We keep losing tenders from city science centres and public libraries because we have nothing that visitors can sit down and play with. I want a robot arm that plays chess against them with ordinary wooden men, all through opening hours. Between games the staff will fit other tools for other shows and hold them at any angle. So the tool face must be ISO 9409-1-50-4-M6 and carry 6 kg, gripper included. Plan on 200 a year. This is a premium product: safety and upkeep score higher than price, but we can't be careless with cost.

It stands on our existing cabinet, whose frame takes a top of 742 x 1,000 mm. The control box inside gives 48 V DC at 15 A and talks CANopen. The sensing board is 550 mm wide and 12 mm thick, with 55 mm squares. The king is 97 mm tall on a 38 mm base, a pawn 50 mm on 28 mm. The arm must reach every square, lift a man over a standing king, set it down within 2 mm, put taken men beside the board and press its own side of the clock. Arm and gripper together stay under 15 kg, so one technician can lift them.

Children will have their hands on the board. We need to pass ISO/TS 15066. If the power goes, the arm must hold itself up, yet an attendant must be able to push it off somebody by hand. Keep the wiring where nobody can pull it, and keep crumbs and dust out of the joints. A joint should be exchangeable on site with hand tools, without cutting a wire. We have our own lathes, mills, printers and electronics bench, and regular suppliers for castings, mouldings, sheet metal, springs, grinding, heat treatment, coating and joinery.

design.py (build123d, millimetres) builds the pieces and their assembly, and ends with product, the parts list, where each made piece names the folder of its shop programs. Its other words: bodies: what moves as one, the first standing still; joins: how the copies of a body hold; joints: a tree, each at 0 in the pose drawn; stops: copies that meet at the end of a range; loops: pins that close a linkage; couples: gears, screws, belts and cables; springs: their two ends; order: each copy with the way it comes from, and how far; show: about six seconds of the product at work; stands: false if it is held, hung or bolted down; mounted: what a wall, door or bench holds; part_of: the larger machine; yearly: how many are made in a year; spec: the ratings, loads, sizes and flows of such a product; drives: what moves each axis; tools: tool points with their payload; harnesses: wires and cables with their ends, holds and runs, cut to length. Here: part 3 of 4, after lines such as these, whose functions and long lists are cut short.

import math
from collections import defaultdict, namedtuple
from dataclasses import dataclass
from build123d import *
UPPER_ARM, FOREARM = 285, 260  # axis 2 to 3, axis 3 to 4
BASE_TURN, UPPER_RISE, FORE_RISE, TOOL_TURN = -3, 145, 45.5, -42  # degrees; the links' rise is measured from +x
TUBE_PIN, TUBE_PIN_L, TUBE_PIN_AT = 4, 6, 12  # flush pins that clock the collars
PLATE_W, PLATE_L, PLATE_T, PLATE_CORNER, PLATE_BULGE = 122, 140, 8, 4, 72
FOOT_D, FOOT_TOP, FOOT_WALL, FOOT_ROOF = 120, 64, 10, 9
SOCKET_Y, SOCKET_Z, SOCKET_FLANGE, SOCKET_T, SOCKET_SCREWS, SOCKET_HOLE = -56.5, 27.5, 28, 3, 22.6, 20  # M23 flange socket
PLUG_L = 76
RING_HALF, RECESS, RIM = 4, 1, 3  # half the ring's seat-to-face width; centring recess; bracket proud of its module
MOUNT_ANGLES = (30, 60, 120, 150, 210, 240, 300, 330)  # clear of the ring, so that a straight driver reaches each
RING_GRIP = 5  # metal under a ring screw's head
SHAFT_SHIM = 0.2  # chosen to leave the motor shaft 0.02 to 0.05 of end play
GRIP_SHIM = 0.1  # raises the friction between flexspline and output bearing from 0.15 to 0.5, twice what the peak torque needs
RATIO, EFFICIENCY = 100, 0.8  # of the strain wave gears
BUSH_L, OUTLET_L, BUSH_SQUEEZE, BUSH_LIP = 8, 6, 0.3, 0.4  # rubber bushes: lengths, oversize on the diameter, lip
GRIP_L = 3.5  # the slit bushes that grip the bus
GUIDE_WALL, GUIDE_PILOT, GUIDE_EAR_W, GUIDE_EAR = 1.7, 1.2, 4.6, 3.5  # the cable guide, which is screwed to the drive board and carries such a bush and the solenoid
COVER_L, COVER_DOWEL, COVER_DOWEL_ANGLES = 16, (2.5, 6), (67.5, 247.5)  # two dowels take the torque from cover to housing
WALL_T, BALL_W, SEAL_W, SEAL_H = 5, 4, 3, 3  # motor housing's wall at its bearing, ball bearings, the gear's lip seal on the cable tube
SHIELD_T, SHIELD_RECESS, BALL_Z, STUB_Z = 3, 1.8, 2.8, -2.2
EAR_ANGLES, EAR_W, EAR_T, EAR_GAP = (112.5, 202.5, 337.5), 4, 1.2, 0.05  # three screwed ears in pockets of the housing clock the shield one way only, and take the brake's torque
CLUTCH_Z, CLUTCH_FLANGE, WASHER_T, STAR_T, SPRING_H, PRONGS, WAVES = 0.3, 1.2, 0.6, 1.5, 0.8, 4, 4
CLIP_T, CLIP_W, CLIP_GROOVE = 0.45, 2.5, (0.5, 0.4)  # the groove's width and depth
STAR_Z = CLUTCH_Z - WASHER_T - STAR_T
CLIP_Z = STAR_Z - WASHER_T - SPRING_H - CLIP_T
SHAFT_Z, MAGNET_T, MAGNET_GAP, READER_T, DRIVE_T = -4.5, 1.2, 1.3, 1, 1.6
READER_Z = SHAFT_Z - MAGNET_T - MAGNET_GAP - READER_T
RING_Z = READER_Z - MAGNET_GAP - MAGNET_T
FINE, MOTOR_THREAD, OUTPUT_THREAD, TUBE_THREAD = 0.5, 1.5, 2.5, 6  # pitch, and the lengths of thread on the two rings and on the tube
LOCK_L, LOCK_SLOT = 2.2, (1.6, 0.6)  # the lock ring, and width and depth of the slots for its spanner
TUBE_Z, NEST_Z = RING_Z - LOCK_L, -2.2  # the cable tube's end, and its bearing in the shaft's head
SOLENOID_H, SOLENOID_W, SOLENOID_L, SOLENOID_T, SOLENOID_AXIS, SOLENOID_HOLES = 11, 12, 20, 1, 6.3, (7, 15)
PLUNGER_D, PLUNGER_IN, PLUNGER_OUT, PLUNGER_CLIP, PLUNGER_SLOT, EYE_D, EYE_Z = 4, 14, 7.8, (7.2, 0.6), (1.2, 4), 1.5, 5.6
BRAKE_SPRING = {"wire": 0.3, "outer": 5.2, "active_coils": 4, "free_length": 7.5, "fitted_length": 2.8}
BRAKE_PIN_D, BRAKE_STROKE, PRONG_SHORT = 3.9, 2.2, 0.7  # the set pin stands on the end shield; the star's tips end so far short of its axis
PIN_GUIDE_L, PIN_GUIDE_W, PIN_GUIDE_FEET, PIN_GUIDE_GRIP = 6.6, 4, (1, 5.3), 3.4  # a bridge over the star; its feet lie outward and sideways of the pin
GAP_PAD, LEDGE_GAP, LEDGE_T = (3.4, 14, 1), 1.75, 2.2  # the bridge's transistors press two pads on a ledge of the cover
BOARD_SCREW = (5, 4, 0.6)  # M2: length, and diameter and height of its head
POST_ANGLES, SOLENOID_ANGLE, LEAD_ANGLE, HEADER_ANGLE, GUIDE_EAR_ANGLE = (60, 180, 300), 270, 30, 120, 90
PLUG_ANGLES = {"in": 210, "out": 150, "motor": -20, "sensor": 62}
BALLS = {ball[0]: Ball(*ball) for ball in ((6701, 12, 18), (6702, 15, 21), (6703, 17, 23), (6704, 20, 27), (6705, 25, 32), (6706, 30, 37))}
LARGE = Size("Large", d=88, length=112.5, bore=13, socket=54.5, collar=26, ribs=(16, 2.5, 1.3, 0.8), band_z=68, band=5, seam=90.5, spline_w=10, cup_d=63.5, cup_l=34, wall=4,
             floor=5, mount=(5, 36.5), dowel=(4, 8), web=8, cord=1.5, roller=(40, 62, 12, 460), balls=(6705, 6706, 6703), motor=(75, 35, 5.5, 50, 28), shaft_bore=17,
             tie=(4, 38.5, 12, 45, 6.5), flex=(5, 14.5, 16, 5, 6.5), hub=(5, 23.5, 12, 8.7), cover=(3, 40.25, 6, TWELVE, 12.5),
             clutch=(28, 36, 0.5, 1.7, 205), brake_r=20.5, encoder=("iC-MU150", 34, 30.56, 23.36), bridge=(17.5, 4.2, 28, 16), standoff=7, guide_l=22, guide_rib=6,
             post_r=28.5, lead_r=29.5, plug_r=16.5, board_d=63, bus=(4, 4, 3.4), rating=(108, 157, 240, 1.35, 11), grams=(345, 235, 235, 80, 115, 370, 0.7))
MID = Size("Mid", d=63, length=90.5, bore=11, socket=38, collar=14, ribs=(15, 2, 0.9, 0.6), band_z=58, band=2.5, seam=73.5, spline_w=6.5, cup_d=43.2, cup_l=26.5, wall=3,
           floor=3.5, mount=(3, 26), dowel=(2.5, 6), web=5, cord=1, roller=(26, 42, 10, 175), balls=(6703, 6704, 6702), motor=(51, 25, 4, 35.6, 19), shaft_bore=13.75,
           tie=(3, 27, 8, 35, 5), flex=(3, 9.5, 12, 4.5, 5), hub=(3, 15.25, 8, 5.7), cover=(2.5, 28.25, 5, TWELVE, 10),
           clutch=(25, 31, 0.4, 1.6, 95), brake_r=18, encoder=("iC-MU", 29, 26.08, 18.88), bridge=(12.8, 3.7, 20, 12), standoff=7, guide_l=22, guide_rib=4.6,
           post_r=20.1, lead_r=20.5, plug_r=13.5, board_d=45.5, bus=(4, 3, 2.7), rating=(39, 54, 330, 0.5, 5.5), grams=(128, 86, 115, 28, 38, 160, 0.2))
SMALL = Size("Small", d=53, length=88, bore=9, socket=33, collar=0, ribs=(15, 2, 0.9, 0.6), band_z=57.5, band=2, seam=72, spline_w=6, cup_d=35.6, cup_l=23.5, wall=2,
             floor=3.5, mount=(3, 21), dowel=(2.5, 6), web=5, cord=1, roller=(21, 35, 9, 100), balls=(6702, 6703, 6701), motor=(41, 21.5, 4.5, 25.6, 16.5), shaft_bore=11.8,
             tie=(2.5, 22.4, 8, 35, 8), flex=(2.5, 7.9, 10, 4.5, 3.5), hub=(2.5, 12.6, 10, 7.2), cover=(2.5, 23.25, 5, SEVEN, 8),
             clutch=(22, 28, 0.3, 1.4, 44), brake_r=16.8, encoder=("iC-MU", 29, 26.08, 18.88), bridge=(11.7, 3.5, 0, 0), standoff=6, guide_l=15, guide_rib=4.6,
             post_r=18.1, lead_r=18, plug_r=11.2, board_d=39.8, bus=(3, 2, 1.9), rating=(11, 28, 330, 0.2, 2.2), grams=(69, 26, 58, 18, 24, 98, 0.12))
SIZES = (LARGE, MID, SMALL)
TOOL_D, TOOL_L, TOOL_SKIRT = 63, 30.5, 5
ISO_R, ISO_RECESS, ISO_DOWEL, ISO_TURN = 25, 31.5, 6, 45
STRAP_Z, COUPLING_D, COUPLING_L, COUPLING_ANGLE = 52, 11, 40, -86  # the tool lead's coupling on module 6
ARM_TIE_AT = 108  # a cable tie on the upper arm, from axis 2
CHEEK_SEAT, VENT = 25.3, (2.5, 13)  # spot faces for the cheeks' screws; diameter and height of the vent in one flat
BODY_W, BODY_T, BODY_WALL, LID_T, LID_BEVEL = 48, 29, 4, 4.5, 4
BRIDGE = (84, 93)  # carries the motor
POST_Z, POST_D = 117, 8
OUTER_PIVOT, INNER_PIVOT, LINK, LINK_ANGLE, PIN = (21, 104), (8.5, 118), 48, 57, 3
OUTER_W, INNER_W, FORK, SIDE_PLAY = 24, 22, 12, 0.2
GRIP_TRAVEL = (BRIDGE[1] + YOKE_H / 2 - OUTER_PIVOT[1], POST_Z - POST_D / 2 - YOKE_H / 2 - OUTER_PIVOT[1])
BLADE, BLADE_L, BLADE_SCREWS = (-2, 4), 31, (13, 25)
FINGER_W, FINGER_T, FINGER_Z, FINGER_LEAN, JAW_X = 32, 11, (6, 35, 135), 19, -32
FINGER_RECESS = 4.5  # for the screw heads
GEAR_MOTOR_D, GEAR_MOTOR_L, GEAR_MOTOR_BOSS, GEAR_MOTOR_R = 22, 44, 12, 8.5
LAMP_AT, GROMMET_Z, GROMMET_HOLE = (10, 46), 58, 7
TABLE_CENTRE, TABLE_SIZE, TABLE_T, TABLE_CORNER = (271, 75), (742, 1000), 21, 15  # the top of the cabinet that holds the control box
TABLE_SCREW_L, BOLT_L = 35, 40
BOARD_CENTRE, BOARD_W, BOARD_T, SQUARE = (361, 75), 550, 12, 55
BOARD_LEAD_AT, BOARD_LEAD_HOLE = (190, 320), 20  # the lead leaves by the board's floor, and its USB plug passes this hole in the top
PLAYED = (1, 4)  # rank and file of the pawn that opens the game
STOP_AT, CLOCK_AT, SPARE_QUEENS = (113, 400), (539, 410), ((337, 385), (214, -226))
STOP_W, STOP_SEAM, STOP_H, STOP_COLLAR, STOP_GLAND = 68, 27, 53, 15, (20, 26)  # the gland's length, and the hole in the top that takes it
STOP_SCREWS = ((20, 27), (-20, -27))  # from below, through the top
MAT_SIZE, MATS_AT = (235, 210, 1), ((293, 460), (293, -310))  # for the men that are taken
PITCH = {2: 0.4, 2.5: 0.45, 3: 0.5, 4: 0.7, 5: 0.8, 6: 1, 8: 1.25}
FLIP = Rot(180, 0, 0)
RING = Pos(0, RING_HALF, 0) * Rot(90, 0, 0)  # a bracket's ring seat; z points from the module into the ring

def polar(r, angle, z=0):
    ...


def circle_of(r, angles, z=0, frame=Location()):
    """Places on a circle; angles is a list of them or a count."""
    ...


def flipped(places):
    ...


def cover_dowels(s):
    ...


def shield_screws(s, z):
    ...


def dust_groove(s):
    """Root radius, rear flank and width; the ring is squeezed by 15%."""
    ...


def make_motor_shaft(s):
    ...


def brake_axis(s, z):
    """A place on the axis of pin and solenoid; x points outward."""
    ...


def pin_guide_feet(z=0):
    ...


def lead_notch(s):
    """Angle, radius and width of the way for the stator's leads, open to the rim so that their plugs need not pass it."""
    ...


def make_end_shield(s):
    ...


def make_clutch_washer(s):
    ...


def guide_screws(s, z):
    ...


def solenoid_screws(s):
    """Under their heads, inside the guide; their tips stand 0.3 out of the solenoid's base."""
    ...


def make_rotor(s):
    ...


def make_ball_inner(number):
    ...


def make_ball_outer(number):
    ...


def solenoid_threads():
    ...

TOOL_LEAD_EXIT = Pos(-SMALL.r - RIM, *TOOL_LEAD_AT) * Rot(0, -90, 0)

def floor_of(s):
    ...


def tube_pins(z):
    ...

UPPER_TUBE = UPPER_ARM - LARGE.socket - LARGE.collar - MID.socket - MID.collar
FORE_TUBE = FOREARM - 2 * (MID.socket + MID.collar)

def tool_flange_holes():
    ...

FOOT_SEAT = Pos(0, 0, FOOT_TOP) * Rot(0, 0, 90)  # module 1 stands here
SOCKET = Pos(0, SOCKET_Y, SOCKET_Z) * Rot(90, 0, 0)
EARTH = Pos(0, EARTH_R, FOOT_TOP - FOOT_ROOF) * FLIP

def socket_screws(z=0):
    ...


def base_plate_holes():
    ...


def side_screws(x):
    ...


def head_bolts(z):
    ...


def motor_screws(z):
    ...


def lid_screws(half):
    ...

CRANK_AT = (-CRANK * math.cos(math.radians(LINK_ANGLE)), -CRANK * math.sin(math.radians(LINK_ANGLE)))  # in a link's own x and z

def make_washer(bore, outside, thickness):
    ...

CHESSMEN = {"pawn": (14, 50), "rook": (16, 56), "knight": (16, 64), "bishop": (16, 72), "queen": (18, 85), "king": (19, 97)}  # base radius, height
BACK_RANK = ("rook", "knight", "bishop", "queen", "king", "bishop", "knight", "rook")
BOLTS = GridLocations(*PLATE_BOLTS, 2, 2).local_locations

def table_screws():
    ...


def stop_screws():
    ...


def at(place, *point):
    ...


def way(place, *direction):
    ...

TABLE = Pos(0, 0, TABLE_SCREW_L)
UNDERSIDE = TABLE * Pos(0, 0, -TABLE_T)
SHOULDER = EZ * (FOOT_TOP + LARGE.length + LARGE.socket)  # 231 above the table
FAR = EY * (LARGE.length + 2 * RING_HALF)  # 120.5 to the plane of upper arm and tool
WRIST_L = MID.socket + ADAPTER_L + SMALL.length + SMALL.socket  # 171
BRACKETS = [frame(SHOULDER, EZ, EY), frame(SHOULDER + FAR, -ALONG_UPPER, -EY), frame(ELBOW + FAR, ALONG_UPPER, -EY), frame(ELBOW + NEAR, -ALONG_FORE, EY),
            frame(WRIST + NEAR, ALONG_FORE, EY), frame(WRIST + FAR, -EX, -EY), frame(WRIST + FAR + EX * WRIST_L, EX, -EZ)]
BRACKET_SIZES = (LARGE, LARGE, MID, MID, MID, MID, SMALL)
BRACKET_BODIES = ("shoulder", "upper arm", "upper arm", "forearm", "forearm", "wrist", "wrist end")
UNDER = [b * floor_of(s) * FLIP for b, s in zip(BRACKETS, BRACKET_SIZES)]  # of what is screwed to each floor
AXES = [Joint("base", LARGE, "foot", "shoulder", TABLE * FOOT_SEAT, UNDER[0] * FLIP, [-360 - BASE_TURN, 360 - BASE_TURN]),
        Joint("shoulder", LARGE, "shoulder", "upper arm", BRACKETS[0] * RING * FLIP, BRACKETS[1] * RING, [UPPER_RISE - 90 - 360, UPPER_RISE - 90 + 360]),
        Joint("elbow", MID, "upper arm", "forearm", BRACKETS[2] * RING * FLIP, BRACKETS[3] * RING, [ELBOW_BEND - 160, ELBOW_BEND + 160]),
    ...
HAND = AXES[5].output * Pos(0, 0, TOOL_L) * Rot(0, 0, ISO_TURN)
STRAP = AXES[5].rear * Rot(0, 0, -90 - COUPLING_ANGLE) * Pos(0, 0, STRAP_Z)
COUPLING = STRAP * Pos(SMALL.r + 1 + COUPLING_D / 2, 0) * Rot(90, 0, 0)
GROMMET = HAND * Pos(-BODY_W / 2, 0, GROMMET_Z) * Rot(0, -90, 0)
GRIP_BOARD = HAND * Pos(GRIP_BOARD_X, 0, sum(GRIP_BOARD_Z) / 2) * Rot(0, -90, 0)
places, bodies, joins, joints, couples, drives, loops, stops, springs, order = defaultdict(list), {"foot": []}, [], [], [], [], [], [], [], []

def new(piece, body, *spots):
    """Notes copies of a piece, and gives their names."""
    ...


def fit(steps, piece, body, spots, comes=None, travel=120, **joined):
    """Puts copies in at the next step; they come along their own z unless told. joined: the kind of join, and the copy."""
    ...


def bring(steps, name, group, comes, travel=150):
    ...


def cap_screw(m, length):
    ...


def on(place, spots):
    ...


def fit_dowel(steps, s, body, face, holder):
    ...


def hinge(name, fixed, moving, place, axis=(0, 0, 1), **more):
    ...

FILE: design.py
def build_module(joint):
    """The steps that build one servo module, and the copies that its wiring and its neighbours need."""
    s, here, fixed, moving, n = joint.size, joint.rear, joint.on, joint.moves, joint.size.name
    fast, slipping, pin = (f"{joint.name} {part}" for part in ("rotor", "brake star", "brake pin"))
    out, front, rear = joint.output * Pos(0, 0, -s.length), way(here), way(here, 0, 0, -1)
    steps, cartridge, output, sealed, drive, brake, armature, covered = ([] for _ in range(8))

    def station(z):
        return here * Pos(0, 0, s.shield_z + z)

    def bearing(where, kind, inner, outer, comes):
        """inner and outer: each ring's body and place."""
        rings = new(f"{kind} inner ring", *inner) + new(f"{kind} outer ring", *outer)
        where.append({"put": rings, "from": comes, "travel": 80})
        return rings

    def ball_bearing(ball, spot, inner_body, outer_body, comes):
        return bearing(cartridge, f"Ball bearing {ball.number}", (inner_body, spot), (outer_body, spot), comes)

    # Each ball bearing is pressed on the bench by its one tight ring; the other slides into its seat
    shaft = fit(cartridge, f"{n} motor shaft", fast, here)
    tube_rings = ball_bearing(s.tube_ball, station(NEST_Z), moving, fast, rear)
    shield = fit(cartridge, f"{n} end shield", fixed, here)
    rear_rings = ball_bearing(s.rear_ball, station(BALL_Z), fast, fixed, front)
    rotor = fit(cartridge, f"{n} motor rotor", fast, here, glue=shaft)
    fit(cartridge, f"{n} shaft shim", fast, here * Pos(0, 0, s.ball_z - SHAFT_SHIM))
    front_rings = ball_bearing(s.front_ball, here * Pos(0, 0, s.ball_z), fast, fixed, front)
    joins.extend([ring, shaft, "press"] for ring in (tube_rings[1], rear_rings[0], front_rings[0]))
    fit(cartridge, f"{n} clutch washer", fast, station(STAR_Z + STAR_T), rear)
    star = fit(cartridge, f"{n} brake star", slipping, station(STAR_Z), rear)
    washer = fit(cartridge, f"{n} clutch washer", fast, station(STAR_Z - WASHER_T), rear)
    fit(cartridge, f"{n} wave spring", fast, station(CLIP_Z + CLIP_T), rear)
    fit(cartridge, f"{n} retaining ring", fast, station(CLIP_Z), rear, 20, snap=shaft)
    fit(cartridge, f"{n} motor encoder ring", fast, station(SHAFT_Z - MAGNET_T), rear)
    bridge, coil = here * brake_axis(s, s.shield_z), here * brake_axis(s, s.solenoid_z)
    fit(cartridge, "Brake pin guide", fixed, bridge, way(bridge, 1, 0, 0), 40)
    fit(cartridge, cap_screw(2, 6), fixed, on(bridge, flipped(pin_guide_feet(-PIN_GUIDE_GRIP))))
    fit(cartridge, f"Standoff M2x{-READER_Z - READER_T:g}", fixed, flipped(circle_of(s.post_r, POST_ANGLES, frame=station(0))))
    reader = fit(cartridge, f"{n} encoder board", fixed, station(READER_Z), rear)
    stack, (terminals, reach, ledge, _) = here * Rot(0, 0, HEADER_ANGLE) * Pos(s.header_r, 0), s.bridge
    fit(cartridge, "Stacking header", fixed, stack * Pos(0, 0, s.shield_z + READER_Z), rear, solder=reader)
    fit(cartridge, cap_screw(2, 4) if ledge else f"Standoff M2x{s.standoff}", fixed, flipped(circle_of(s.post_r, POST_ANGLES, frame=station(READER_Z))))

    # The output is screwed together on the bench, where the tube's threads are in sight
    bearing(output, f"{n} crossed roller bearing", (moving, out), (fixed, here), front)
    fit(output, f"{n} friction shim", moving, out * Pos(0, 0, s.shim_z), rear)
    flexspline = fit(output, f"{n} flexspline", moving, out, rear)
    tube = fit(output, f"{n} cable tube", moving, out, rear)
    fit(output, cap_screw(s.flex[0], s.flex[2]), moving, circle_of(s.flex[1], 8, s.flex_z, out))
    flange = fit(sealed, f"{n} output flange", moving, out)
    fit(sealed, f"{n} dust ring", moving, out * Pos(0, 0, dust_groove(s)[1] + dust_groove(s)[2] / 2), rear, 30)
    fit(sealed, f"{n} outlet bush", moving, joint.output * FLIP, front, 20, press=flange)
    fit_dowel(sealed, s, moving, joint.output, flange)
    board = fit(drive, f"{n} drive board", fixed, here * Pos(0, 0, s.drive_z))
    fit(drive, "Stacking socket", fixed, stack * Pos(0, 0, s.drive_z + DRIVE_T), travel=20, solder=board)
    guide = fit(brake, f"{n} cable guide", fixed, here)
    solenoid = fit(brake, "Brake solenoid", fixed, coil, way(coil, 1, 0, 0), 30)
    fit(brake, "Board screw", fixed, on(here, solenoid_screws(s)), travel=40)
    spring = fit(brake, "Brake spring", fixed, coil, travel=30)
    plunger = fit(armature, "Brake plunger", pin, coil)
    bolt = fit(armature, "Brake pin", pin, bridge * Pos(0, 0, -BRAKE_STROKE), travel=20)
    fit(armature, f"Dowel {EYE_D}x{PLUNGER_D}", pin, coil * Pos(0, PLUNGER_D / 2, EYE_Z) * Rot(90, 0, 0), travel=20, press=plunger)
    bring(brake, f"{joint.name} armature", armature, front, 40)
    bring(drive, f"{joint.name} solenoid", brake, rear, 40)
    fit(drive, "Board screw", fixed, on(here, guide_screws(s, s.lug_z)), travel=30)
    cover = fit(covered, f"{n} rear cover", fixed, here)

    housing = fit(steps, f"{n} motor housing", fixed, here)
    fit(steps, "Dowel {:g}x{:g}".format(*COVER_DOWEL), fixed, on(here * Pos(0, 0, -COVER_DOWEL[1] / 2), cover_dowels(s)), rear, 20, press=housing)
    stator = fit(steps, f"{n} motor stator", fixed, here, rear, glue=housing)
    bring(steps, f"{joint.name} rotor cartridge", cartridge, rear)
    fit(steps, cap_screw(2, 6), fixed, on(here, shield_screws(s, s.shield_z + SHIELD_T - EAR_T)))
    generator = fit(steps, f"{n} wave generator", fast, here, glue=shaft)
    fit(steps, f"{n} gear seal", fast, here * Pos(0, 0, s.seal_z), press=generator)
    fit(steps, f"{n} circular spline", fixed, here)
    fit(steps, f"{n} gear housing", fixed, here)
    fit(steps, f"{n} bearing housing", fixed, here)
    bring(steps, f"{joint.name} output", output, front)  # a fitting sleeve covers the tube's thread while it passes the seal
    fit(steps, cap_screw(s.tie[0], s.tie[3]), fixed, circle_of(s.tie[1], s.tie[2], s.tie_z, here))
    bring(steps, f"{joint.name} flange", sealed, front)
    fit(steps, cap_screw(s.hub[0], s.hub[2]), moving, circle_of(s.hub[1], 12, s.hub_z, out))
    fit(steps, f"{n} output encoder ring", moving, out * Pos(0, 0, s.shield_z + RING_Z), rear)
    fit(steps, f"{n} lock ring", moving, out * Pos(0, 0, s.shield_z + TUBE_Z), rear)
    closing, electronics = [], []
    if ledge:
        fit(covered, "Gap pad", fixed, [here * Rot(0, 0, PLUG_ANGLES["motor"]) * Pos(terminals + u, 0, s.ledge_z) for u in (-reach, reach)], rear, 30, glue=cover)
    bring(closing, f"{joint.name} cover", covered, rear)
    fit(closing, cap_screw(s.cover[0], COVER_L), fixed, flipped(circle_of(s.cover[1], s.cover[3], s.cover[2], here)))
    bring(electronics, f"{joint.name} drive", drive, rear)
    fit(electronics, "Board screw", fixed, flipped(circle_of(s.post_r, POST_ANGLES, s.drive_z, here)))
    steps += closing + electronics if ledge else electronics + closing
    fit_dowel(steps, s, fixed, here * FLIP, cover)

    hinge(joint.name, fixed, moving, here * Pos(0, 0, s.roller_z + s.roller[2] / 2), range=joint.range)
    hinge(fast, fixed, fast, here * Pos(0, 0, s.ball_z))
    # The clutch slips when the pin drops into a running star, and when a braked joint is forced round to free somebody
    hinge(joint.name + " clutch", fast, slipping, station(STAR_Z), holds_by=[washer, star])
    # 0 is the brake released, as it is while the arm has power
    joints.append({"name": joint.name + " brake", "type": "slide", "on": fixed, "moves": pin, "at": at(coil), "axis": front, "range": [0, BRAKE_STROKE], "holds_by": [solenoid, plunger]})
    stops.extend({"joint": joint.name + " brake", "at": end, "between": pair} for end, pair in ((0, [solenoid, plunger]), (BRAKE_STROKE, [shield, bolt])))
    springs.append({"copy": spring, "from": [fixed, at(coil)], "to": [pin, at(coil, 0, 0, BRAKE_SPRING["fitted_length"])]})
    couples.append({"follows": fast, "drive": joint.name, "ratio": -RATIO, "between": [generator, flexspline], "unit": True})
    drives.append({"joint": joint.name, "by": [stator, rotor], "rated": s.rated, "peak": s.rating[1], "speed": s.rating[2], "brake": True})
    return {"steps": steps, "board": board, "stator": stator, "solenoid": solenoid, "housing": housing, "guide": guide}


def fit_bracket(steps, k):
    s, body = BRACKET_SIZES[k], BRACKET_BODIES[k]
    BRACKET_NAMES[k] = fit(steps, f"{s.name} bracket", body, BRACKETS[k])
    fit(steps, cap_screw(s.mount[0], 12 if s is LARGE else 8), body, circle_of(s.mount[1], MOUNT_ANGLES, s.floor, BRACKETS[k] * floor_of(s)))


def fit_guide_bush(steps, k):
    """Grips bus k where it enters the bore of module k."""
    joint = AXES[k - 1]
    spot = joint.rear * Pos(0, 0, joint.size.drive_z - joint.size.guide_l)
    GRIPS[k]["guide"] = fit(steps, f"{joint.size.name} guide bush", joint.on, spot, way(spot, 0, 0, -1), 6, press=MODULES[k - 1]["guide"]), spot


def fit_cable_bush(steps, k):
    """Grips bus k beyond its joint, in the floor of the bracket that carries the next module."""
    far = BUS_BRACKETS[k]
    s = BRACKET_SIZES[far]
    spot = BRACKETS[far] * Pos(0, 0, -s.r - 0.5 - GRIP_L)
    GRIPS[k]["floor"] = fit(steps, f"{s.name} cable bush", BRACKET_BODIES[far], spot, travel=25, press=BRACKET_NAMES[far]), spot


def fit_mount_screws(steps, s, body, face, grip=RING_GRIP):
    fit(steps, cap_screw(s.mount[0], grip + s.mount[0] + 2), body, circle_of(s.mount[1], MOUNT_ANGLES, grip, face), travel=80)


def close_ring(k):
    fit_mount_screws(order, BRACKET_SIZES[k], BRACKET_BODIES[k], BRACKETS[k] * RING)


def build_link(piece, first, length):
    """A tube with a bonded, pinned collar and a bracket at each end."""
    steps, body, start = [], BRACKET_BODIES[first], UNDER[first] * Pos(0, 0, BRACKET_SIZES[first].collar)
    tube = fit(steps, piece, body, start)
    for k, z in ((first, TUBE_PIN_AT), (first + 1, length - TUBE_PIN_AT)):
        s = BRACKET_SIZES[k]
        collar = fit(steps, f"{s.name} collar", body, UNDER[k], way(BRACKETS[k]), glue=tube)
        for spot in on(start, tube_pins(z)):
            fit(steps, "Tube pin", body, spot * Pos(0, 0, -TUBE_PIN_L - 0.1), travel=40, press=tube)
        fit_dowel(steps, s, body, UNDER[k] * FLIP, collar)
        fit_bracket(steps, k)
    return steps


def build_finger(name, side):
    """One parallelogram with its fingertip and extension; side is the gripper's frame, turned for the second finger."""
    outer_at, inner_at = (side * Pos(x, 0, z) * Rot(0, LINK_ANGLE, 0) for x, z in (OUTER_PIVOT, INNER_PIVOT))
    knuckle, crank, across_y = Pos(0, 0, LINK), outer_at * Pos(CRANK_AT[0], 0, CRANK_AT[1]), way(side, 0, 1, 0)
    tip_at, steps = inner_at * knuckle * Rot(0, -LINK_ANGLE, 0), []
    outer_body, inner_body, tip_body = (f"{name} {part}" for part in ("outer link", "inner link", "finger"))
    fit(steps, "Fingertip", tip_body, tip_at)
    fit(steps, "Finger extension", tip_body, tip_at, way(side, -1, 0, 0))
    seats = [tip_at * Pos(BLADE[0] - FINGER_T + FINGER_RECESS, 0, z) * Rot(0, -90, 0) for z in BLADE_SCREWS]
    fit(steps, "Washer M4", tip_body, seats)
    fit(steps, "Button screw M4x12", tip_body, [seat * Pos(0, 0, 0.8) for seat in seats])
    outer = fit(steps, "Outer link", outer_body, outer_at, way(outer_at, 0, 0, -1))
    inner = fit(steps, "Inner link", inner_body, inner_at, way(inner_at, 0, 0, -1))
    for link, body, spot, length in ((outer, outer_body, outer_at, 35), (outer, outer_body, outer_at * knuckle, OUTER_W), (outer, outer_body, crank, OUTER_W),
                                     (inner, inner_body, inner_at, 35), (inner, inner_body, inner_at * knuckle, INNER_W)):
        fit(steps, f"Link pin {PIN}x{length}", body, spot * Rot(90, 0, 0) * Pos(0, 0, -length / 2), travel=50, press=link)
    hinge(outer_body, "hand", outer_body, outer_at, (0, 1, 0))
    hinge(inner_body, "hand", inner_body, inner_at, (0, 1, 0))
    hinge(tip_body, outer_body, tip_body, outer_at * knuckle, (0, 1, 0))
    loops.append({"between": [tip_body, inner_body], "at": at(tip_at), "axis": across_y})
    loops.append({"between": ["yoke", outer_body], "at": at(crank), "axis": across_y, "type": "slot", "along": way(side, 1, 0, 0)})
    return steps


def build_gripper():
    steps, sides, up = [], (HAND, HAND * Rot(0, 0, 180)), way(HAND, 0, 0, -1)
    fit(steps, "Gripper frame", "hand", HAND)
    fit(steps, "Gripper grommet", "hand", GROMMET, travel=20)
    motor = new("Gripper gear motor", "hand", HAND) + new("Gripper lead screw", "lead screw", HAND)
    steps.append({"put": motor, "from": up, "travel": 120})
    fit(steps, cap_screw(2, 8), "hand", on(HAND, motor_screws(BRIDGE[1] - 4)))
    yoke = fit(steps, "Yoke", "yoke", HAND * Pos(0, 0, OUTER_PIVOT[1]))
    hinge("gripper", "hand", "lead screw", HAND * Pos(0, 0, BRIDGE[0]), range=[-360 * end / PITCH[6] for end in reversed(GRIP_TRAVEL)])
    joints.append({"name": "yoke", "type": "slide", "on": "hand", "moves": "yoke", "at": at(HAND, 0, 0, OUTER_PIVOT[1]), "axis": way(HAND), "range": list(GRIP_TRAVEL)})
    couples.append({"follows": "yoke", "drive": "gripper", "ratio": -PITCH[6] / 360, "between": [yoke, motor[1]]})
    drives.append({"joint": "gripper", "by": motor, "rated": 0.12, "peak": 0.15, "speed": 4800, "brake": False})  # peak: its bridge's current limit
    stops.extend({"joint": "yoke", "at": end, "between": [yoke, other]} for end, other in zip(GRIP_TRAVEL, ("Gripper frame-1", "Lid post-1")))
    for name, side in zip(("right", "left"), sides):
        bring(steps, f"{name} finger", build_finger(name, side), way(side, 1, 0, 0))
    for k, side in enumerate(sides):
        fit(steps, "Gripper lid", "hand", side, way(side, 0, -1, 0))
        if not k:
            fit(steps, "Lid post", "hand", HAND * Pos(0, -BODY_T / 2, POST_Z) * Rot(-90, 0, 0))
            fit(steps, "Gripper board", "hand", GRIP_BOARD, way(HAND, 0, 1, 0))
        fit(steps, "Button screw M2.5x10", "hand", on(side, lid_screws(BODY_T / 2 + LID_T - 2)[2:]))
    return steps


MODULES = [build_module(joint) for joint in AXES]
BUS_BRACKETS, BRACKET_NAMES, GRIPS = {1: 0, 2: 2, 3: 4, 4: 5, 5: 6}, {}, defaultdict(dict)

fit(stand := [], "Foot", "foot", TABLE)
fit(stand, "Base socket", "foot", TABLE * SOCKET)
fit(stand, cap_screw(3, 8), "foot", on(TABLE, socket_screws(SOCKET_T)))
fit_guide_bush(MODULES[0]["steps"], 1)
bring(stand, "module 1", MODULES[0]["steps"], [0, 0, 1])
fit_mount_screws(stand, LARGE, "foot", TABLE * FOOT_SEAT * FLIP, FOOT_ROOF)
fit(stand, "Earth washer", "foot", TABLE * EARTH)
fit(stand, "Earth screw", "foot", TABLE * EARTH * Pos(0, 0, 0.5))
fit(stand, "Base plate", "foot", TABLE, [0, 0, -1])
fit(stand, cap_screw(5, 12), "foot", on(TABLE, base_plate_holes()[1].places))
table = fit(order, "Table top", "foot", UNDERSIDE)
fit(order, "Table screw", "foot", on(TABLE, table_screws()))
bring(order, "base", stand, [0, 0, 1])
fit(order, "Backing plate", "foot", UNDERSIDE * Pos(0, 0, -PLATE_T), [0, 0, -1], 30)
fit(order, "Washer M8", "foot", on(TABLE * Pos(0, 0, PLATE_T), BOLTS))
fit(order, "Mounting bolt", "foot", on(TABLE * Pos(0, 0, PLATE_T + 1.6), BOLTS))
fit_bracket(order, 0)
fit_cable_bush(order, 1)
for number, k, tube, length in ((2, 1, "Upper arm tube", UPPER_TUBE), (3, 3, "Forearm tube", FORE_TUBE)):
    bring(order, f"module {number}", MODULES[number - 1]["steps"], way(BRACKETS[k - 1], 0, 1, 0))
    close_ring(k - 1)
    bring(order, BRACKET_BODIES[k], build_link(tube, k, length), way(BRACKETS[k], 0, -1, 0))
    close_ring(k)
    fit_guide_bush(order, number)
    fit_cable_bush(order, number)
bring(order, "module 4", MODULES[3]["steps"], way(BRACKETS[4], 0, 1, 0))
close_ring(4)
fit_guide_bush(MODULES[4]["steps"], 5)
bring(wrist := [], "module 5", MODULES[4]["steps"], way(UNDER[5]))
fit(wrist, "Wrist adapter", "wrist", UNDER[5], way(BRACKETS[5]))
fit_mount_screws(wrist, SMALL, "wrist", AXES[4].rear * FLIP)
fit_dowel(wrist, MID, "wrist", UNDER[5] * FLIP, "Wrist adapter-1")
fit_bracket(wrist, 5)
fit_cable_bush(wrist, 4)
bring(order, "wrist", wrist, way(BRACKETS[5], 0, -1, 0))

close_ring(5)
fit_guide_bush(order, 4)
fit_bracket(order, 6)
fit_cable_bush(order, 5)
fit(order, "Tool lead bush", "wrist end", BRACKETS[6] * TOOL_LEAD_EXIT * Pos(0, 0, -BUSH_L - 1), travel=20, press="Small bracket-1")
bring(order, "module 6", MODULES[5]["steps"], [0, 0, -1])
close_ring(6)
fit(order, "Tool flange", "hand", AXES[5].output)
fit(order, cap_screw(3, 25), "hand", on(AXES[5].output, tool_flange_holes()[1].places))
fit(order, "Dowel 6x12", "hand", HAND * Pos(ISO_R, 0, -6), press="Tool flange-1")  # m6 in the standard's H7 is a drive fit, shut in by the gripper head
fit(order, "Gripper head", "hand", HAND)
fit(order, cap_screw(6, 16), "hand", on(HAND, head_bolts(7)))
bring(order, "gripper", build_gripper(), way(HAND), 40)
for side in (HAND, HAND * Rot(0, 0, 180)):
    fit(order, "Button screw M2.5x10", "hand", on(side, lid_screws(BODY_T / 2 + LID_T - 2)[:2]), travel=30)
    fit(order, "Button screw M2.5x10", "hand", on(side, side_screws(CHEEK_SEAT)[:2]), travel=30)
order.append({"put": new("Tool lead coupling", "wrist end", COUPLING), "from": way(STRAP, 1, 0, 0), "travel": 30})
order.append({"put": new("Wrist cable tie", "wrist end", STRAP), "in_place": "tied"})
order.append({"put": new("Arm cable tie", "upper arm", BRACKETS[1] * Pos(0, 0, -ARM_TIE_AT)), "in_place": "tied"})
joins += [["Wrist cable tie-1", MODULES[5]["housing"], "tie"], ["Wrist cable tie-1", "Tool lead coupling-1", "tie"], ["Arm cable tie-1", "Upper arm tube-1", "tie"]]
for bracket, s, body in zip(BRACKETS, BRACKET_SIZES, BRACKET_BODIES):
    fit(order, f"{s.name} cap", body, bracket, way(bracket, 0, -1, 0), 60)
    fit(order, "Button screw M2.5x12", body, bracket * Pos(0, 3 - s.r, s.cap_screw_z) * Rot(90, 0, 0), travel=30)
fit(order, "Base plug", "foot", TABLE * SOCKET)


def square(rank, file):
    """Ranks count from the robot's side, files from the front."""
    return TABLE * Pos(BOARD_CENTRE[0] + (rank - 3.5) * SQUARE, BOARD_CENTRE[1] + (file - 3.5) * SQUARE, BOARD_T)


fit(order, "Chessboard", "foot", TABLE * Pos(*BOARD_CENTRE), travel=20, rests=table)
CLOCK = {"Game clock": ("#8c1c20 plastic", 250), "Game clock rocker": ("white plastic", 20), "Game clock display": ("dark grey plastic", 30)}
order.append({"put": [new(part, "foot", TABLE * Pos(*CLOCK_AT))[0] for part in CLOCK], "from": [0, 0, 1], "travel": 20})
joins.append(["Game clock-1", table, "rests"])
for (colour, back, ahead, facing), mat_at, spare in zip((("White", 7, 6, 180), ("Black", 0, 1, 0)), MATS_AT, SPARE_QUEENS):
    mat = fit(order, "Mat", "foot", TABLE * Pos(*mat_at), travel=20, rests=table)
    for kind in CHESSMEN:
        spots = [square(ahead if kind == "pawn" else back, file) * Rot(0, 0, facing) for file in range(8) if kind in ("pawn", BACK_RANK[file])]
        fit(order, f"{colour} {kind}", "foot", [p for p in spots if p.position != square(*PLAYED).position], travel=80, rests="Chessboard-1")
    fit(order, f"{colour} queen", "foot", TABLE * Pos(*spare, MAT_SIZE[2]), rests=mat)
fit(order, "Black pawn", "pawn", square(*PLAYED), travel=80)
joints.append({"name": "pawn", "type": "slide", "on": "foot", "moves": "pawn", "at": at(square(*PLAYED)), "axis": [1, 0, 0], "range": [0, 2 * SQUARE], "loose": True})
STOP_STATION = {"box": ("PC", "#8d9094 plastic", 50), "lid": ("PC", "#e0b52a plastic", 45), "gland": ("PA6", "black plastic", 8),
                "collar": ("zinc alloy", "chrome", 35), "button": ("PC", "#d8321e plastic", 12)}
order.append({"put": [new(f"Emergency stop {part}", "foot", TABLE * Pos(*STOP_AT))[0] for part in STOP_STATION], "from": [0, 0, 1], "travel": 40})
fit(order, "Washer M4", "foot", on(UNDERSIDE, flipped(stop_screws())), travel=30)
fit(order, "Button screw M4x30", "foot", on(UNDERSIDE * Pos(0, 0, -0.8), flipped(stop_screws())), travel=40)

# ================================================================ wiring but for the cables on the table and the tool lead
# 48 V, 15 A     from the control box, which fuses it at 15 A and takes up braking energy; through the M23 plug, then with the CAN pair by bus 0 to bus 2.
#                The controller holds the tool to 2 m/s and all axes together to 720 W; lifting 6 kg at full reach at that speed takes 260 W
# 48 V, 8 A      behind the plug-in, time-lag fuse of each mid drive board: bus 3 and bus 4; wrist 1 at its rating and top speed takes 6.5 A
# 48 V, 3 A      behind the fuse of each small drive board: bus 5 and the tool lead; tool roll and gripper take 2.4 A at most
# 12 V, 0.3 A    a converter on each drive board, for its gate driver (10 mA)
# 5 V and 3.3 V  on each drive board, for the encoders and the processor
# 24 V, 1 A      a converter on the gripper board, for its motor, whose bridge limits it to 0.8 A
# Each motor: the 100 V bridge of its drive board, J3, by its three leads, which the large board has soldered in; its temperature sensor: J4, by a three-way plug that the brake's two-way socket does not take
# Each brake: the switch at J5, by the solenoid's leads; 48 V and 62 mA for 0.2 s, then pulsed at three-quarter duty, which holds with 1.3 W when the coil is warm; without power its spring sets it
# Both encoders of a joint: the encoder board, by the stacking header
# Gripper motor and encoder: the bridge of the gripper board, socket J2; this board ends the CAN bus with 120 ohms
# Stop button: two opening contacts, by its own cable to the safety relay in the control box; the motors set the arm on its pins, and after 2 s the relay cuts the 48 V
# Chessboard: by its own USB cable to the control box
# Earth: from the M23 socket to the earth screw in the foot
BUS = (("+48V", "red"), ("GND", "black"), ("CANH", "yellow"), ("CANL", "green"))
# The bus is of loose, fine-stranded wires, several side by side for each pole, and only its CAN pair is twisted. It is gripped at both sides of each joint,
# and twists where it lies along the axis. At the ends of the ranges that is under the 2990 degrees a metre that AWG22 bears in bus 1 to 3,
# 3360 of 3438 in the AWG24 of bus 4 (405.5 degrees over 121 mm; 2980 when it is gripped at mid range), and 3600 of 3952 in the AWG26 of bus 5.
BUS_WIRES = ((3, 22, 15), (3, 22, 15), (3, 22, 15), (2, 22, 10), (2, 24, 4.3), (1, 26, 2.4))  # wires a pole, their gauge, amps
BUS_LENGTHS = ((70,), (33, 142, 88), (33, 404, 68), (30, 355, 68), (30, 176, 18), (23, 100, 58))  # to the first bush, across the joint, to the next board
LEAD_LENGTHS = {LARGE: (58, 48, 22), MID: (57, 43, 52), SMALL: (46, 39, 46)}  # motor, sensor, brake
PHASE_WIRE = {LARGE: "1 mm2", MID: "AWG20", SMALL: "AWG24"}
INLET_PINS = {"+48V": 1, "GND": 2, "PE": 3, "CANH": 4, "CANL": 5}  # M23 power insert, 5 + PE: the third is the leading earth contact
harnesses = []


def round_module(joint, r, angle, z):
    return at(joint.rear, *polar(r, angle, z))


def bus_pins(row):
    """The pins of each net in a Nano-Fit socket with so many in a row."""
    return {"+48V": range(2, row + 1), "GND": range(row + 2, 2 * row + 1), "CANH": [1], "CANL": [row + 1]}


def bus_wires(start, first, last, count, gauge, amps, fused=False):
    return [[f"{net}_FUSED>{net}" if fused and not k else net, f"{start}.{a}", f"in.{b}",
             f"AWG{gauge} PTFE flex {colour}" if k < 2 else f"AWG26 PTFE flex twisted pair {colour}", round(amps / count, 2) if k < 2 else 0.05]
            for k, (net, colour) in enumerate(BUS) for a, b in zip(first[net][:count], last[net])]


def tool_cable(start, end):
    return {"kind": "4x0.2 robot cable", "d": 3.2, "from": start, "to": end, "cores": [[net, str(k), str(k), colour, 0.5 if k < 3 else 0.05] for k, (net, colour) in enumerate(BUS, 1)]}


def socket(k, ref, **more):
    return {"board": MODULES[k]["board"], "ref": ref, **more}


def over_plug(joint, name, share=1):
    """Where a lead turns to come down into a socket."""
    s = joint.size
    return round_module(joint, share * s.plug_r, PLUG_ANGLES[name], s.drive_z - s.guide_l - 6.5)


for k, (joint, module) in enumerate(zip(AXES, MODULES)):
    s, ends, runs = joint.size, {}, []
    stub, spread = s.shield_z + STUB_Z, math.degrees((lead_notch(s)[2] / 2 - 2.2) / s.lead_r)
    for name, ref, unit, r, angle, z, pitch, length in (("motor", "J3", "stator", s.lead_r, LEAD_ANGLE - spread / 2.5, stub, s.bore / 4 - 1.1, LEAD_LENGTHS[s][0]),
                                                        ("sensor", "J4", "stator", s.lead_r, LEAD_ANGLE + spread, stub, 0.8, LEAD_LENGTHS[s][1])):
        ends[name] = {"on": module[unit], "by": "lead", "at": round_module(joint, r, angle, z), "out": way(joint.rear, 0, 0, -1), "row": way(joint.rear, *polar(1, angle + 90)), "pitch": pitch}
        ends[ref] = socket(k, ref, after=f"@{joint.name} drive")
        top = s.drive_z - ({LARGE: 13, MID: 24, SMALL: 19}[s] if name == "motor" else 12)
        runs.append([name, length, round_module(joint, r - 0.5, angle, s.drive_z), round_module(joint, r - 1.5, angle, s.drive_z - 4.5),
                     round_module(joint, (r + s.plug_r) / 2, (angle + PLUG_ANGLES[name]) / 2, top), ref])
    coil = joint.rear * brake_axis(s, s.solenoid_z - SOLENOID_L / 2)
    round_guide = [round_module(joint, s.bore / 2 + GUIDE_WALL + 1.2, angle, s.solenoid_z - SOLENOID_L / 2) for angle in (210, 170, 130) if s is not LARGE]
    harnesses.append({"name": f"Brake {k + 1} leads", "after": f"@{joint.name} solenoid",
                      "ends": {"brake": {"on": module["solenoid"], "by": "lead", "at": at(coil, *polar(4.3, 240)), "out": way(coil, *polar(1, 240)), "row": way(coil), "pitch": 0.8},
                               "J5": socket(k, "J5")},
                      "runs": [["brake", LEAD_LENGTHS[s][2], *round_guide, "J5"]],
                      "wires": [["+48V", "brake.1", "J5.1", "AWG30 PTFE orange", 0.06], ["BRAKE", "brake.2", "J5.2", "AWG30 PTFE violet", 0.06]]})
    harnesses.append({"name": f"Module {k + 1} leads", "after": module["stator"], "ends": ends, "runs": runs,
                      "wires": [*([phase, f"motor.{pin}", f"J3.{pin}", f"{PHASE_WIRE[s]} PTFE {colour}", s.rating[4]] for pin, (phase, colour) in enumerate(zip("UVW", ("brown", "black", "grey")), 1)),
                                ["NTC", "sensor.1", "J4.2", "AWG30 PTFE white", 0.001], ["GND", "sensor.2", "J4.3", "AWG30 PTFE blue", 0.001]]})

IN_OR_OUT = "the lead that comes out of the bore takes the socket marked out; where both sockets are alike they have the same pin order"
INLET = {"on": "Base socket-1", "by": "solder", "at": at(TABLE * SOCKET, 0, 0, -9), "out": [0, 1, 0],
         "pins": {str(pin): at(TABLE * SOCKET, *polar(5, 60 * pin + 90, -9)) for pin in INLET_PINS.values()}}
harnesses.append({"name": "Bus 0", "after": "Earth screw-1",
                  "ends": {"inlet": INLET, "in": socket(0, "J1", keyed=IN_OR_OUT)}, "runs": [["inlet", *BUS_LENGTHS[0], "in"]],
                  "wires": bus_wires("inlet", {net: [pin] * 3 for net, pin in INLET_PINS.items()}, bus_pins(LARGE.bus[0]), *BUS_WIRES[0])})
harnesses.append({"name": "Earth lead", "after": "Earth screw-1",
                  "ends": {"inlet": {**INLET, "at": INLET["pins"]["3"]}, "screw": {"on": "Earth screw-1", "by": "ring M4", "at": at(TABLE * EARTH), "out": [-0.8, -0.6, 0], "row": [0, 0, -1]}},
                  "runs": [["inlet", 120, at(TABLE, -25, 0, 25), at(TABLE, -32, 18, 45), "screw"]], "wires": [["PE", "inlet.3", "screw.1", "AWG16 PTFE green-yellow"]]})


def out_of_ring(k):
    """From a module's bore round under the cap into the bracket's cable way."""
    s = BRACKET_SIZES[k]
    return [at(BRACKETS[k], 0, -0.2 * s.r, -0.25 * s.r), at(BRACKETS[k], 0, -2, -s.opening_r)]


def into_ring(k, joint):
    s = BRACKET_SIZES[k]
    return [at(BRACKETS[k], -1, -4, 1 - s.opening_r), at(BRACKETS[k], -0.15 * s.r, -0.4 * s.r, -0.4 * s.r), over_plug(joint, "in")]


ACROSS_JOINT = {1: [], 2: out_of_ring(1) + [at(UNDER[1])], 3: out_of_ring(3) + [at(UNDER[3])],
                4: [at(BRACKETS[5], 0, -15, 0), at(BRACKETS[5], 0, -21, -7), at(BRACKETS[5], 0, -12, -14), out_of_ring(5)[1]],  # it stays on the axis as far as the cap allows
                5: []}
# The plug at the end "out" passes the module's bore and the cable ways, so a module or link comes off once two slit bushes are pulled
for k, laid, plugged in ((1, "@base drive", {"in": "@module 2"}), (2, "@upper arm", {"in": "@module 3"}), (3, "@forearm", {"in": "@module 4"}),
                         (4, "Wrist adapter-1", {"out": "@wrist"}), (5, "@wrist 2 drive", {"in": "@module 6"})):
    before, (first, middle, last) = AXES[k - 1], BUS_LENGTHS[k]
    ends = {"out": socket(k - 1, "J2", keyed=IN_OR_OUT), "in": socket(k, "J1", keyed=IN_OR_OUT)}
    for end, step in plugged.items():
        ends[end]["after"] = step
    holds = {name: {"by": bush, "at": at(spot, 0, 0, GRIP_L / 2), "along": way(spot), "after": bush} for name, (bush, spot) in GRIPS[k].items()}
    via = ["out", first, over_plug(before, "out", 0.5), "guide", middle, at(before.rear, 0, 0, before.size.length - 10), *ACROSS_JOINT[k], "floor", last,
           *into_ring(BUS_BRACKETS[k], AXES[k]) * (k != 4), "in"]
    harnesses.append({"name": f"Bus {k}", "after": laid, "ends": ends, "holds": holds, "runs": [via],
                      "wires": bus_wires("out", bus_pins(before.size.bus[1]), bus_pins(AXES[k].size.bus[0]), *BUS_WIRES[k], fused=before.size is not LARGE)})

MOTOR_REAR, TABLE_EDGE = BRIDGE[0] - GEAR_MOTOR_L, TABLE_CENTRE[0] - TABLE_SIZE[0] / 2
UNDER_TOP = -TABLE_T - 11  # cables that go down into the cabinet are drawn as far as this
harnesses += [
    {"name": "Tool lead", "after": "Tool lead coupling-1",  # its jacket ends inside the bracket, so that only the cores bend under the cap
     "ends": {"out": socket(5, "J2", keyed=IN_OR_OUT, fitted_in_place=True),
              "in": {"by": "strip", "body": "wrist end", "at": at(BRACKETS[6] * TOOL_LEAD_EXIT, 0, 0, -2 * BUSH_L), "along": way(BRACKETS[6] * TOOL_LEAD_EXIT)},
              "coupling": {"on": "Tool lead coupling-1", "by": "mould", "at": at(COUPLING, 0, 0, COUPLING_L / 2), "out": way(COUPLING)}},
     "holds": {"bush": {"by": "Tool lead bush-1", "at": at(BRACKETS[6] * TOOL_LEAD_EXIT, 0, 0, -BUSH_L / 2 - 1), "along": way(BRACKETS[6] * TOOL_LEAD_EXIT)}},
     "runs": [["out", 44, at(BRACKETS[6], -6, -12, -4), at(BRACKETS[6], -3, -10, -14), "in"],
              ["in", 11, "bush", 150, at(STRAP, -41, 6, -58), at(STRAP, -27, -22, -30), at(STRAP, -2, -32, -8), at(STRAP, 24, -32, 0), "coupling"]],
     "wires": bus_wires("out", bus_pins(SMALL.bus[1]), {net: [k] for k, (net, _) in enumerate(BUS, 1)}, 1, 24, 0.5, fused=True), "cables": [tool_cable("in", "coupling")]},
    {"name": "Gripper lead", "after": "Gripper board-1",  # so that the tool can roll a full turn each way
     "ends": {"coupling": {"on": "Tool lead coupling-1", "by": "mould", "at": at(COUPLING, 0, 0, -COUPLING_L / 2), "out": way(COUPLING, 0, 0, -1), "after": "Wrist cable tie-1"},
              "board": {"board": "Gripper board-1", "ref": "J1", "fitted_in_place": True}},
     "holds": {"grommet": {"by": "Gripper grommet-1", "at": at(GROMMET, 0, 0, -1.5), "along": way(GROMMET)}},
     "runs": [["coupling", 370, at(STRAP, 10, 62, 15), at(STRAP, -70, 62, 55), at(STRAP, -115, 50, 125), at(GROMMET, 0, 0, 34), "grommet"],
              ["grommet", 50, at(HAND, -15, -7, GROMMET_Z - 10), at(HAND, -8, -8, MOTOR_REAR - 4.5), "board"]],
     "cables": [tool_cable("coupling", "board")]},
    {"name": "Gripper motor leads", "after": "Gripper board-1",
     "ends": {"motor": {"on": "Gripper gear motor-1", "by": "lead", "at": at(HAND, -6, 4, MOTOR_REAR), "out": way(HAND, 0, 0, -1), "row": way(HAND, 0, 1, 0), "pitch": 1},
              "board": {"board": "Gripper board-1", "ref": "J2"}},
     "runs": [["motor", 24, "board"]],
     "wires": [[net, f"motor.{k}", f"board.{k}", f"AWG28 PTFE {colour}", 0.8 if k < 3 else 0.01]
               for k, (net, colour) in enumerate(zip(("M1", "M2", "+3V3", "GND", "A", "B"), ("red", "black", "brown", "green", "blue", "violet")), 1)]},
    {"name": "Supply cable",
     "ends": {"plug": {"on": "Base socket-1", "drawn": "Base plug-1", "by": "M23 6", "at": at(TABLE * SOCKET, 0, 0, PLUG_L), "out": [0, -1, 0]},
              "box": {"by": "open", "at": at(TABLE, TABLE_EDGE, -232, 6.2), "out": [0.98, 0.2, 0]}},
     "runs": [["plug", 162, at(TABLE, -40, -205, 24), "box"]],
     "cables": [{"kind": "3x2.5 + 2x0.34 screened robot cable", "d": 12, "from": "plug", "to": "box",
                 "cores": [[net, str(INLET_PINS[net]), str(INLET_PINS[net]), colour + (" 0.34 mm2" if "CAN" in net else " 2.5 mm2"), amps]
                           for (net, colour), amps in zip((*BUS, ("PE", "green-yellow")), (15, 15, 0.05, 0.05, 0))]}]},
    {"name": "Stop cable",
     "ends": {"station": {"on": "Emergency stop box-1", "by": "lead", "at": at(TABLE * Pos(*STOP_AT), 0, 0, -STOP_GLAND[0]), "out": [0, 0, -1]},
              "box": {"by": "open", "at": at(TABLE, *STOP_AT, UNDER_TOP), "out": [0, 0, 1]}},
     "runs": [["station", -STOP_GLAND[0] - UNDER_TOP, "box"]],
     "cables": [{"kind": "4x0.5 cable", "d": 6, "from": "station", "to": "box",
                 "cores": [[net, str(k), str(k), colour, 0.1] for k, (net, colour) in enumerate(zip(("STOP A", "STOP A RETURN", "STOP B", "STOP B RETURN"), ("brown", "white", "blue", "black")), 1)]}]},
    {"name": "Chessboard cable",
     "ends": {"board": {"on": "Chessboard-1", "by": "lead", "at": at(TABLE, *BOARD_LEAD_AT, 0), "out": [0, 0, -1]},
              "box": {"by": "open", "at": at(TABLE, *BOARD_LEAD_AT, UNDER_TOP), "out": [0, 0, 1]}},
     "runs": [["board", -UNDER_TOP, "box"]],
     "cables": [{"kind": "4x0.14 USB cable", "d": 4, "from": "board", "to": "box",
                 "cores": [[net, str(k), str(k), colour, 0.1] for k, (net, colour) in enumerate(zip(("USB 5V", "USB D-", "USB D+", "USB 0V"), ("red", "white", "green", "black")), 1)]}]}]


def over(spot, height):
    """The joints' values that hold the fingers, pointing down and across the square, so high above a place."""
    x, y, z = spot.position
    hand = RING_HALF + SMALL.length + TOOL_L + INNER_PIVOT[1] + 0.75 * LINK + FINGER_Z[2]
    out = math.sqrt(x * x + y * y - FAR.Y**2)
    turn = math.degrees(math.atan2(y, x) - math.atan2(FAR.Y, out))
    u, v = out - WRIST_L, z - TABLE.position.Z + height + hand - SHOULDER.Z
    upper = math.atan2(v, u) + math.acos((UPPER_ARM**2 + u * u + v * v - FOREARM**2) / (2 * UPPER_ARM * math.hypot(u, v)))
    fore = math.degrees(math.atan2(v - UPPER_ARM * math.sin(upper), u - UPPER_ARM * math.cos(upper))) - FORE_RISE
    upper = math.degrees(upper) - UPPER_RISE
    return {"base": turn - BASE_TURN, "shoulder": -upper, "elbow": fore - upper, "wrist 1": fore, "wrist 2": 0, "tool roll": turn + TOOL_TURN + 45}


OPEN, SHUT = -360 * GRIP_TRAVEL[1], -360 * GRIP_TRAVEL[0]
REST = {joint.name: 0 for joint in AXES}
GRIPPING, PAST_NEIGHBOURS = 1280, 700
show = [{"move": {**over(square(*PLAYED), 110), "gripper": PAST_NEIGHBOURS}, "seconds": 0.8},
        *({"move": over(square(*PLAYED), height), "seconds": 0.2, "steady": True} for height in (70, 35, 3)), {"move": {"gripper": GRIPPING}, "seconds": 0.4},
        *({"move": {**over(Pos(ahead, 0) * square(*PLAYED), 3), "pawn": ahead}, "seconds": 0.09, "steady": True} for ahead in range(11, 2 * SQUARE + 1, 11)),
        {"move": {"gripper": PAST_NEIGHBOURS}, "seconds": 0.4}, {"move": over(Pos(2 * SQUARE, 0) * square(*PLAYED), 130), "seconds": 0.6},
        {"move": {**REST, "base": -50, "shoulder": 35, "elbow": 20, "wrist 1": -15, "wrist 2": -85, "tool roll": -370, "gripper": SHUT}, "seconds": 1.6},
        {"move": {"gripper": OPEN}, "seconds": 0.7}, {"move": {**REST, "gripper": 0}, "seconds": 1.5}]

# ================================================================ pieces
ALUMINIUM, BLACK, BRIGHT = "aluminium 6061-T6", "#17171a anodised", "aluminium"
pieces = {}


def made(name, material=ALUMINIUM, finish=BLACK, **more):
    pieces[name] = {"folder": name.lower().replace(" ", "_"), "material": material, "finish": finish, **more}


def bought(name, what, material, finish, grams, **more):
    pieces[name] = {"bought": what, "material": material, "finish": finish, "grams": grams, **more}


def thread(male, d, start, end, pitch=None):
    return {"male": male, "d": d, "pitch": pitch or PITCH[d], "from": list(start), "to": list(end)}


for s, frame_size in zip(SIZES, (25, 17, 14)):
    n = s.name
    for part in ("rear cover", "motor housing", "gear housing", "bearing housing") + ("collar",) * bool(s.collar):
        made(f"{n} {part}")
    made(f"{n} bracket", finish=BRIGHT)
    made(f"{n} end shield", finish=BRIGHT)
    made(f"{n} output flange", "aluminium 7075-T6")
    made(f"{n} motor shaft", "steel C45", "steel")
    made(f"{n} brake star", "spring steel", "steel")
    made(f"{n} clutch washer", "phosphor bronze", "bronze")
    made(f"{n} cable tube", "case-hardening steel 16MnCr5", "steel", threads=[thread(True, s.tube_thread, (0, 0, s.shield_z + TUBE_Z), (0, 0, s.shield_z + TUBE_Z + TUBE_THREAD), FINE)])
    made(f"{n} lock ring", "brass C360", "brass", threads=[thread(False, s.tube_thread, (0, 0, 0), (0, 0, LOCK_L), FINE)])
    made(f"{n} cable guide", finish=BRIGHT)
    made(f"{n} cap", "ABS", "black plastic")
    made(f"{n} drive board", "FR4", "green plastic")
    made(f"{n} encoder board", "FR4", "green plastic")
    motor = f"frameless brushless motor {s.motor[0]} x {s.motor[1]}, 48 V, {s.rating[3]} N m, {s.rating[4]} A, with temperature sensor"
    bought(f"{n} motor stator", motor, "electrical steel and copper", "copper", s.grams[0])
    bought(f"{n} motor rotor", motor, "steel and rare-earth magnets", "steel", s.grams[1])
    reducer = f"strain wave reducer, hollow standard cup set of size {frame_size}, {s.cup_l} long, with rim and bore to the module's drawing, {RATIO} to 1, {s.rating[1]} N m peak"
    bought(f"{n} circular spline", reducer, "ductile iron", "#8a7058 paint", s.grams[2])
    bought(f"{n} flexspline", reducer, "alloy steel", "steel", s.grams[3])
    bought(f"{n} wave generator", reducer, "bearing steel", "steel", s.grams[4])
    bought(f"{n} friction shim", f"diamond-coated friction shim {GRIP_SHIM} thick, cut for 8 x M{s.flex[0]} on a {2 * s.flex[1]:g} circle", "steel", "steel", s.grams[6])
    bought(f"{n} shaft shim", f"precision shim ring {s.front_ball.bore} x {s.front_ball.bore + 2} x {SHAFT_SHIM}, from a set of 0.05 to 0.4", "steel", "steel", 0.1)
    bought(f"{n} outlet bush", f"lipped rubber bush for a {2 * s.tube_r:g} mm hole, bore {s.bore}, {OUTLET_L} long", "rubber", "black rubber", 0.4)
    bought(f"{n} guide bush", f"slit rubber cable bush for a {s.bore} mm hole, grips {s.bus[2]} to {s.bus[2] + 1} mm", "rubber", "black rubber", 0.4)
    bought(f"{n} cable bush", f"slit rubber cable bush for a {s.way_d} mm hole, grips {s.bus[2]} to {s.bus[2] + 1} mm", "rubber", "black rubber", 0.8)
    bought(f"{n} gear seal", f"springless rotary shaft lip seal {2 * s.tube_r:g} x {2 * (s.tube_r + SEAL_H):g} x {SEAL_W}", "nitrile rubber", "black rubber", 0.8)
    for ring, share in (("inner", 0.4), ("outer", 0.6)):
        bought(f"{n} crossed roller bearing {ring} ring", f"crossed roller output bearing with bolted rings for reducer size {frame_size}, {2 * s.lip_r:g} x {s.roller[2]}, "
               f"pitch circle {s.roller[1]}, {s.roller[3]} N m static tilt, sealed, preloaded", "bearing steel", "steel", round(share * s.grams[5]))
    pieces[f"{n} crossed roller bearing inner ring"]["threads"] = [thread(False, s.hub[0], at(p), at(p, 0, 0, -s.roller[2])) for p in circle_of(s.hub[1], 12, s.face_z)]
    for ring, hub in (("motor", thread(True, s.motor_thread, (0, 0, MAGNET_T), (0, 0, MAGNET_T + MOTOR_THREAD - 0.1), FINE)),
                      ("output", thread(False, s.tube_thread, (0, 0, 0), (0, 0, OUTPUT_THREAD), FINE))):
        bought(f"{n} {ring} encoder ring", "axial magnetic ring for the {0}, {1} outside, master track {2}, nonius track {3}".format(*s.encoder)
               + f", on a threaded steel hub, for the {ring} encoder", "ferrite on steel", "dark grey plastic", round(s.encoder[1] / (5.5 if ring == "motor" else 3.2)), threads=[hub])
    bought(f"{n} wave spring", "wave spring washer {0} x {1} x {2}, four waves, {3} high when free, {4} N at ".format(*s.clutch) + f"{SPRING_H}",
           "spring steel", "steel", round(5 * s.clutch[2] ** 2, 1), flexible=True)
    bought(f"{n} retaining ring", f"single-turn retaining ring for a {s.clutch[0]} mm shaft, {CLIP_T} thick", "spring steel", "steel", 0.7, flexible=True)
    pieces[f"{n} dust ring"] = {"bought": f"ORING {math.floor(2 * dust_groove(s)[0] - 0.2) + 0.5:g}x{s.cord:g}"}

for ball in BALLS.values():
    for ring in ("inner", "outer"):
        bought(f"Ball bearing {ball.number} {ring} ring", "thin section ball bearing {}, {} x {} x {}, sealed".format(*ball, BALL_W), "bearing steel", "steel", round(ball.bore / 8, 1))
for name in ("Foot", "Upper arm tube", "Forearm tube", "Wrist adapter", "Tool flange"):
    made(name)
for name in ("Gripper head", "Gripper frame", "Gripper lid", "Lid post", "Outer link", "Inner link"):
    made(name, finish=BRIGHT)
made("Brake pin", "steel C45", "steel")
made("Brake pin guide", "brass C360", "brass")
made("Brake spring", "spring steel", "steel")
SOLENOID = f"open-frame pull solenoid 48 V, 3 W, frame {SOLENOID_L} x {SOLENOID_W} x {SOLENOID_H}, stroke 4, 0.6 N at 4 mm, holds 4 N, without spring"
bought("Brake solenoid", SOLENOID, "steel and copper", "zinc steel", 10.2, threads=[thread(False, 2, at(p), at(p, 0, 0, -SOLENOID_T)) for p in solenoid_threads()])
bought("Brake plunger", SOLENOID, "steel", "zinc steel", 2.15)
made("Fingertip", "aluminium 7075-T6", BRIGHT)
made("Base plate", "mild steel S235", "black paint")
made("Backing plate", "mild steel S235", "black paint")
made("Table top", "plywood", "#dfe3e0 paint")
made("Yoke", "brass C360", "brass")
made("Finger extension", "PETG", "black plastic")
made("Gripper board", "FR4", "green plastic")
for name in places:
    kind, _, size = name.rpartition(" ")
    if standard := {"Cap screw": "ISO4762", "Button screw": "ISO7380", "Washer": "ISO7089", "Dowel": "ISO2338", "Link pin": "ISO2338"}.get(kind):
        pieces[name] = {"bought": f"{standard} {size}"}
pieces["Button screw M2.5x12"]["finish"] = pieces["Cap screw M3x8"]["finish"] = "blackened steel"
for name in ("Button screw M4x12", "Washer M4", "Button screw M2.5x10", "Washer M8"):
    pieces[name]["finish"] = "zinc steel"
pieces["Tube pin"] = {"bought": f"ISO2338 {TUBE_PIN}x{TUBE_PIN_L}", "finish": "blackened steel"}
pieces["Earth screw"] = {"bought": "ISO4762 M4x8"}
bought("Earth washer", "serrated lock washer DIN6798 M4, 8 x 0.5, zinc steel", "spring steel", "zinc steel", 0.15)
pieces["Table screw"] = {"bought": f"ISO7380 M6x{TABLE_SCREW_L}", "finish": "zinc steel", "hosted": True}
pieces["Mounting bolt"] = {"bought": f"ISO4017 M8x{BOLT_L}", "finish": "zinc steel"}
bought("Board screw", "wafer head socket screw M2 x {}, head {} x {}".format(*BOARD_SCREW), "steel", "steel", 0.17, threads=[thread(True, 2, (0, 0, 0), (0, 0, -BOARD_SCREW[0]))])
bought("Gap pad", "self-adhesive thermal gap pad {} x {} x {}, 6 W/m K, insulating".format(*GAP_PAD), "silicone", "grey rubber", 0.15)
for length in (6, 7):
    bought(f"Standoff M2x{length}", f"male-female hexagon standoff M2 x {length} + 3, 3 across flats, brass", "brass", "brass", length / 20,
           threads=[thread(True, 2, (0, 0, 0), (0, 0, -3)), thread(False, 2, (0, 0, length), (0, 0, length - 4))])
bought("Stacking header", "board-to-board stacking pin header 2 x 5, 1.27 pitch", "brass", "black plastic", 0.12)
bought("Stacking socket", "board-to-board socket strip 2 x 5, 1.27 pitch", "brass", "black plastic", 0.2)
GEAR_MOTOR = "planetary spindle gear motor 22 mm, 24 V, 800 rpm, 0.12 N m, with M6 x 1 lead screw, thrust bearing and encoder"
bought("Gripper gear motor", GEAR_MOTOR, "steel", "steel", 85, threads=[thread(False, 2, at(p), at(p, 0, 0, -4)) for p in motor_screws(BRIDGE[0])])
bought("Gripper lead screw", GEAR_MOTOR, "stainless steel", "steel", 7, threads=[thread(True, 6, (0, 0, BRIDGE[0] + 4.1), (0, 0, POST_Z - POST_D / 2 - 1))])
bought("Gripper grommet", "rubber strain relief grommet for a 7 mm hole, 4 mm wall", "rubber", "black rubber", 0.4)
bought("Tool lead bush", "slit rubber cable bush for a 5 mm hole, grips 3 to 3.6 mm", "rubber", "black rubber", 0.1)
bought("Base socket", "M23 flange socket, 6 pins, 28 A", "nickel-plated brass", "chrome", 55, threads=[thread(True, 23, (0, 0, 6), (0, 0, 18), 1)])
bought("Base plug", "M23 cable plug, 6 pins, 28 A", "nickel-plated brass", "chrome", 130, threads=[thread(False, 23, (0, 0, 6), (0, 0, 18), 1)])
bought("Tool lead coupling", "M8 inline cable coupling, 4 pins, 60 V, 3 A", "PA6", "#dfe6d8 plastic", 12)
bought("Wrist cable tie", "cable tie 3.6 x 300, nylon", "nylon", "black plastic", 1, flexible=True)
bought("Arm cable tie", "cable tie 3.6 x 200, nylon", "nylon", "black plastic", 0.8, flexible=True)
bought("Chessboard", "sensing chessboard, 55 mm squares, with its USB lead from the floor", "cherry", "cherry", 2200, prop=True)
bought("Mat", "printed mat for taken chessmen", "PVC", "#b9c9dc plastic", 65, prop=True)
for name, (finish, grams) in CLOCK.items():
    bought(name, "digital chess clock", "ABS", finish, grams, prop=True)
for part, build in STOP_STATION.items():
    bought(f"Emergency stop {part}", "stop box with latching mushroom head, two opening contacts 24 V 3 A, cable gland and two M4 inserts in its floor", *build)
pieces["Emergency stop box"]["threads"] = [thread(False, 4, (*spot, 0), (*spot, 10)) for spot in STOP_SCREWS]
for kind, (r, h) in CHESSMEN.items():
    for colour, finish in (("White", "maple"), ("Black", "black paint")):
        bought(f"{colour} {kind}", f"Staunton chessman, {colour.lower()} {kind}", "maple", finish, round(r * h / 45), prop=True)


def copies(name, shape):
    return [spot * shape for spot in places[name]]


if __name__ == "__main__":
    assembly = Compound(children=[
        *copies("Large motor shaft", make_motor_shaft(LARGE)),  # Large motor shaft
        *copies("Ball bearing 6703 inner ring", make_ball_inner(6703)),  # Ball bearing 6703 inner ring
        *copies("Ball bearing 6703 outer ring", make_ball_outer(6703)),  # Ball bearing 6703 outer ring
        *copies("Large end shield", make_end_shield(LARGE)),  # Large end shield
        *copies("Ball bearing 6706 inner ring", make_ball_inner(6706)),  # Ball bearing 6706 inner ring
        *copies("Ball bearing 6706 outer ring", make_ball_outer(6706)),  # Ball bearing 6706 outer ring
        *copies("Large motor rotor", make_rotor(LARGE)),  # Large motor rotor
        *copies("Large shaft shim", make_washer(LARGE.front_ball.bore + 0.1, LARGE.front_ball.bore + 2, SHAFT_SHIM)),  # Large shaft shim
        *copies("Ball bearing 6705 inner ring", make_ball_inner(6705)),  # Ball bearing 6705 inner ring
        *copies("Ball bearing 6705 outer ring", make_ball_outer(6705)),  # Ball bearing 6705 outer ring
        *copies("Large clutch washer", make_clutch_washer(LARGE)),  # Large clutch washer
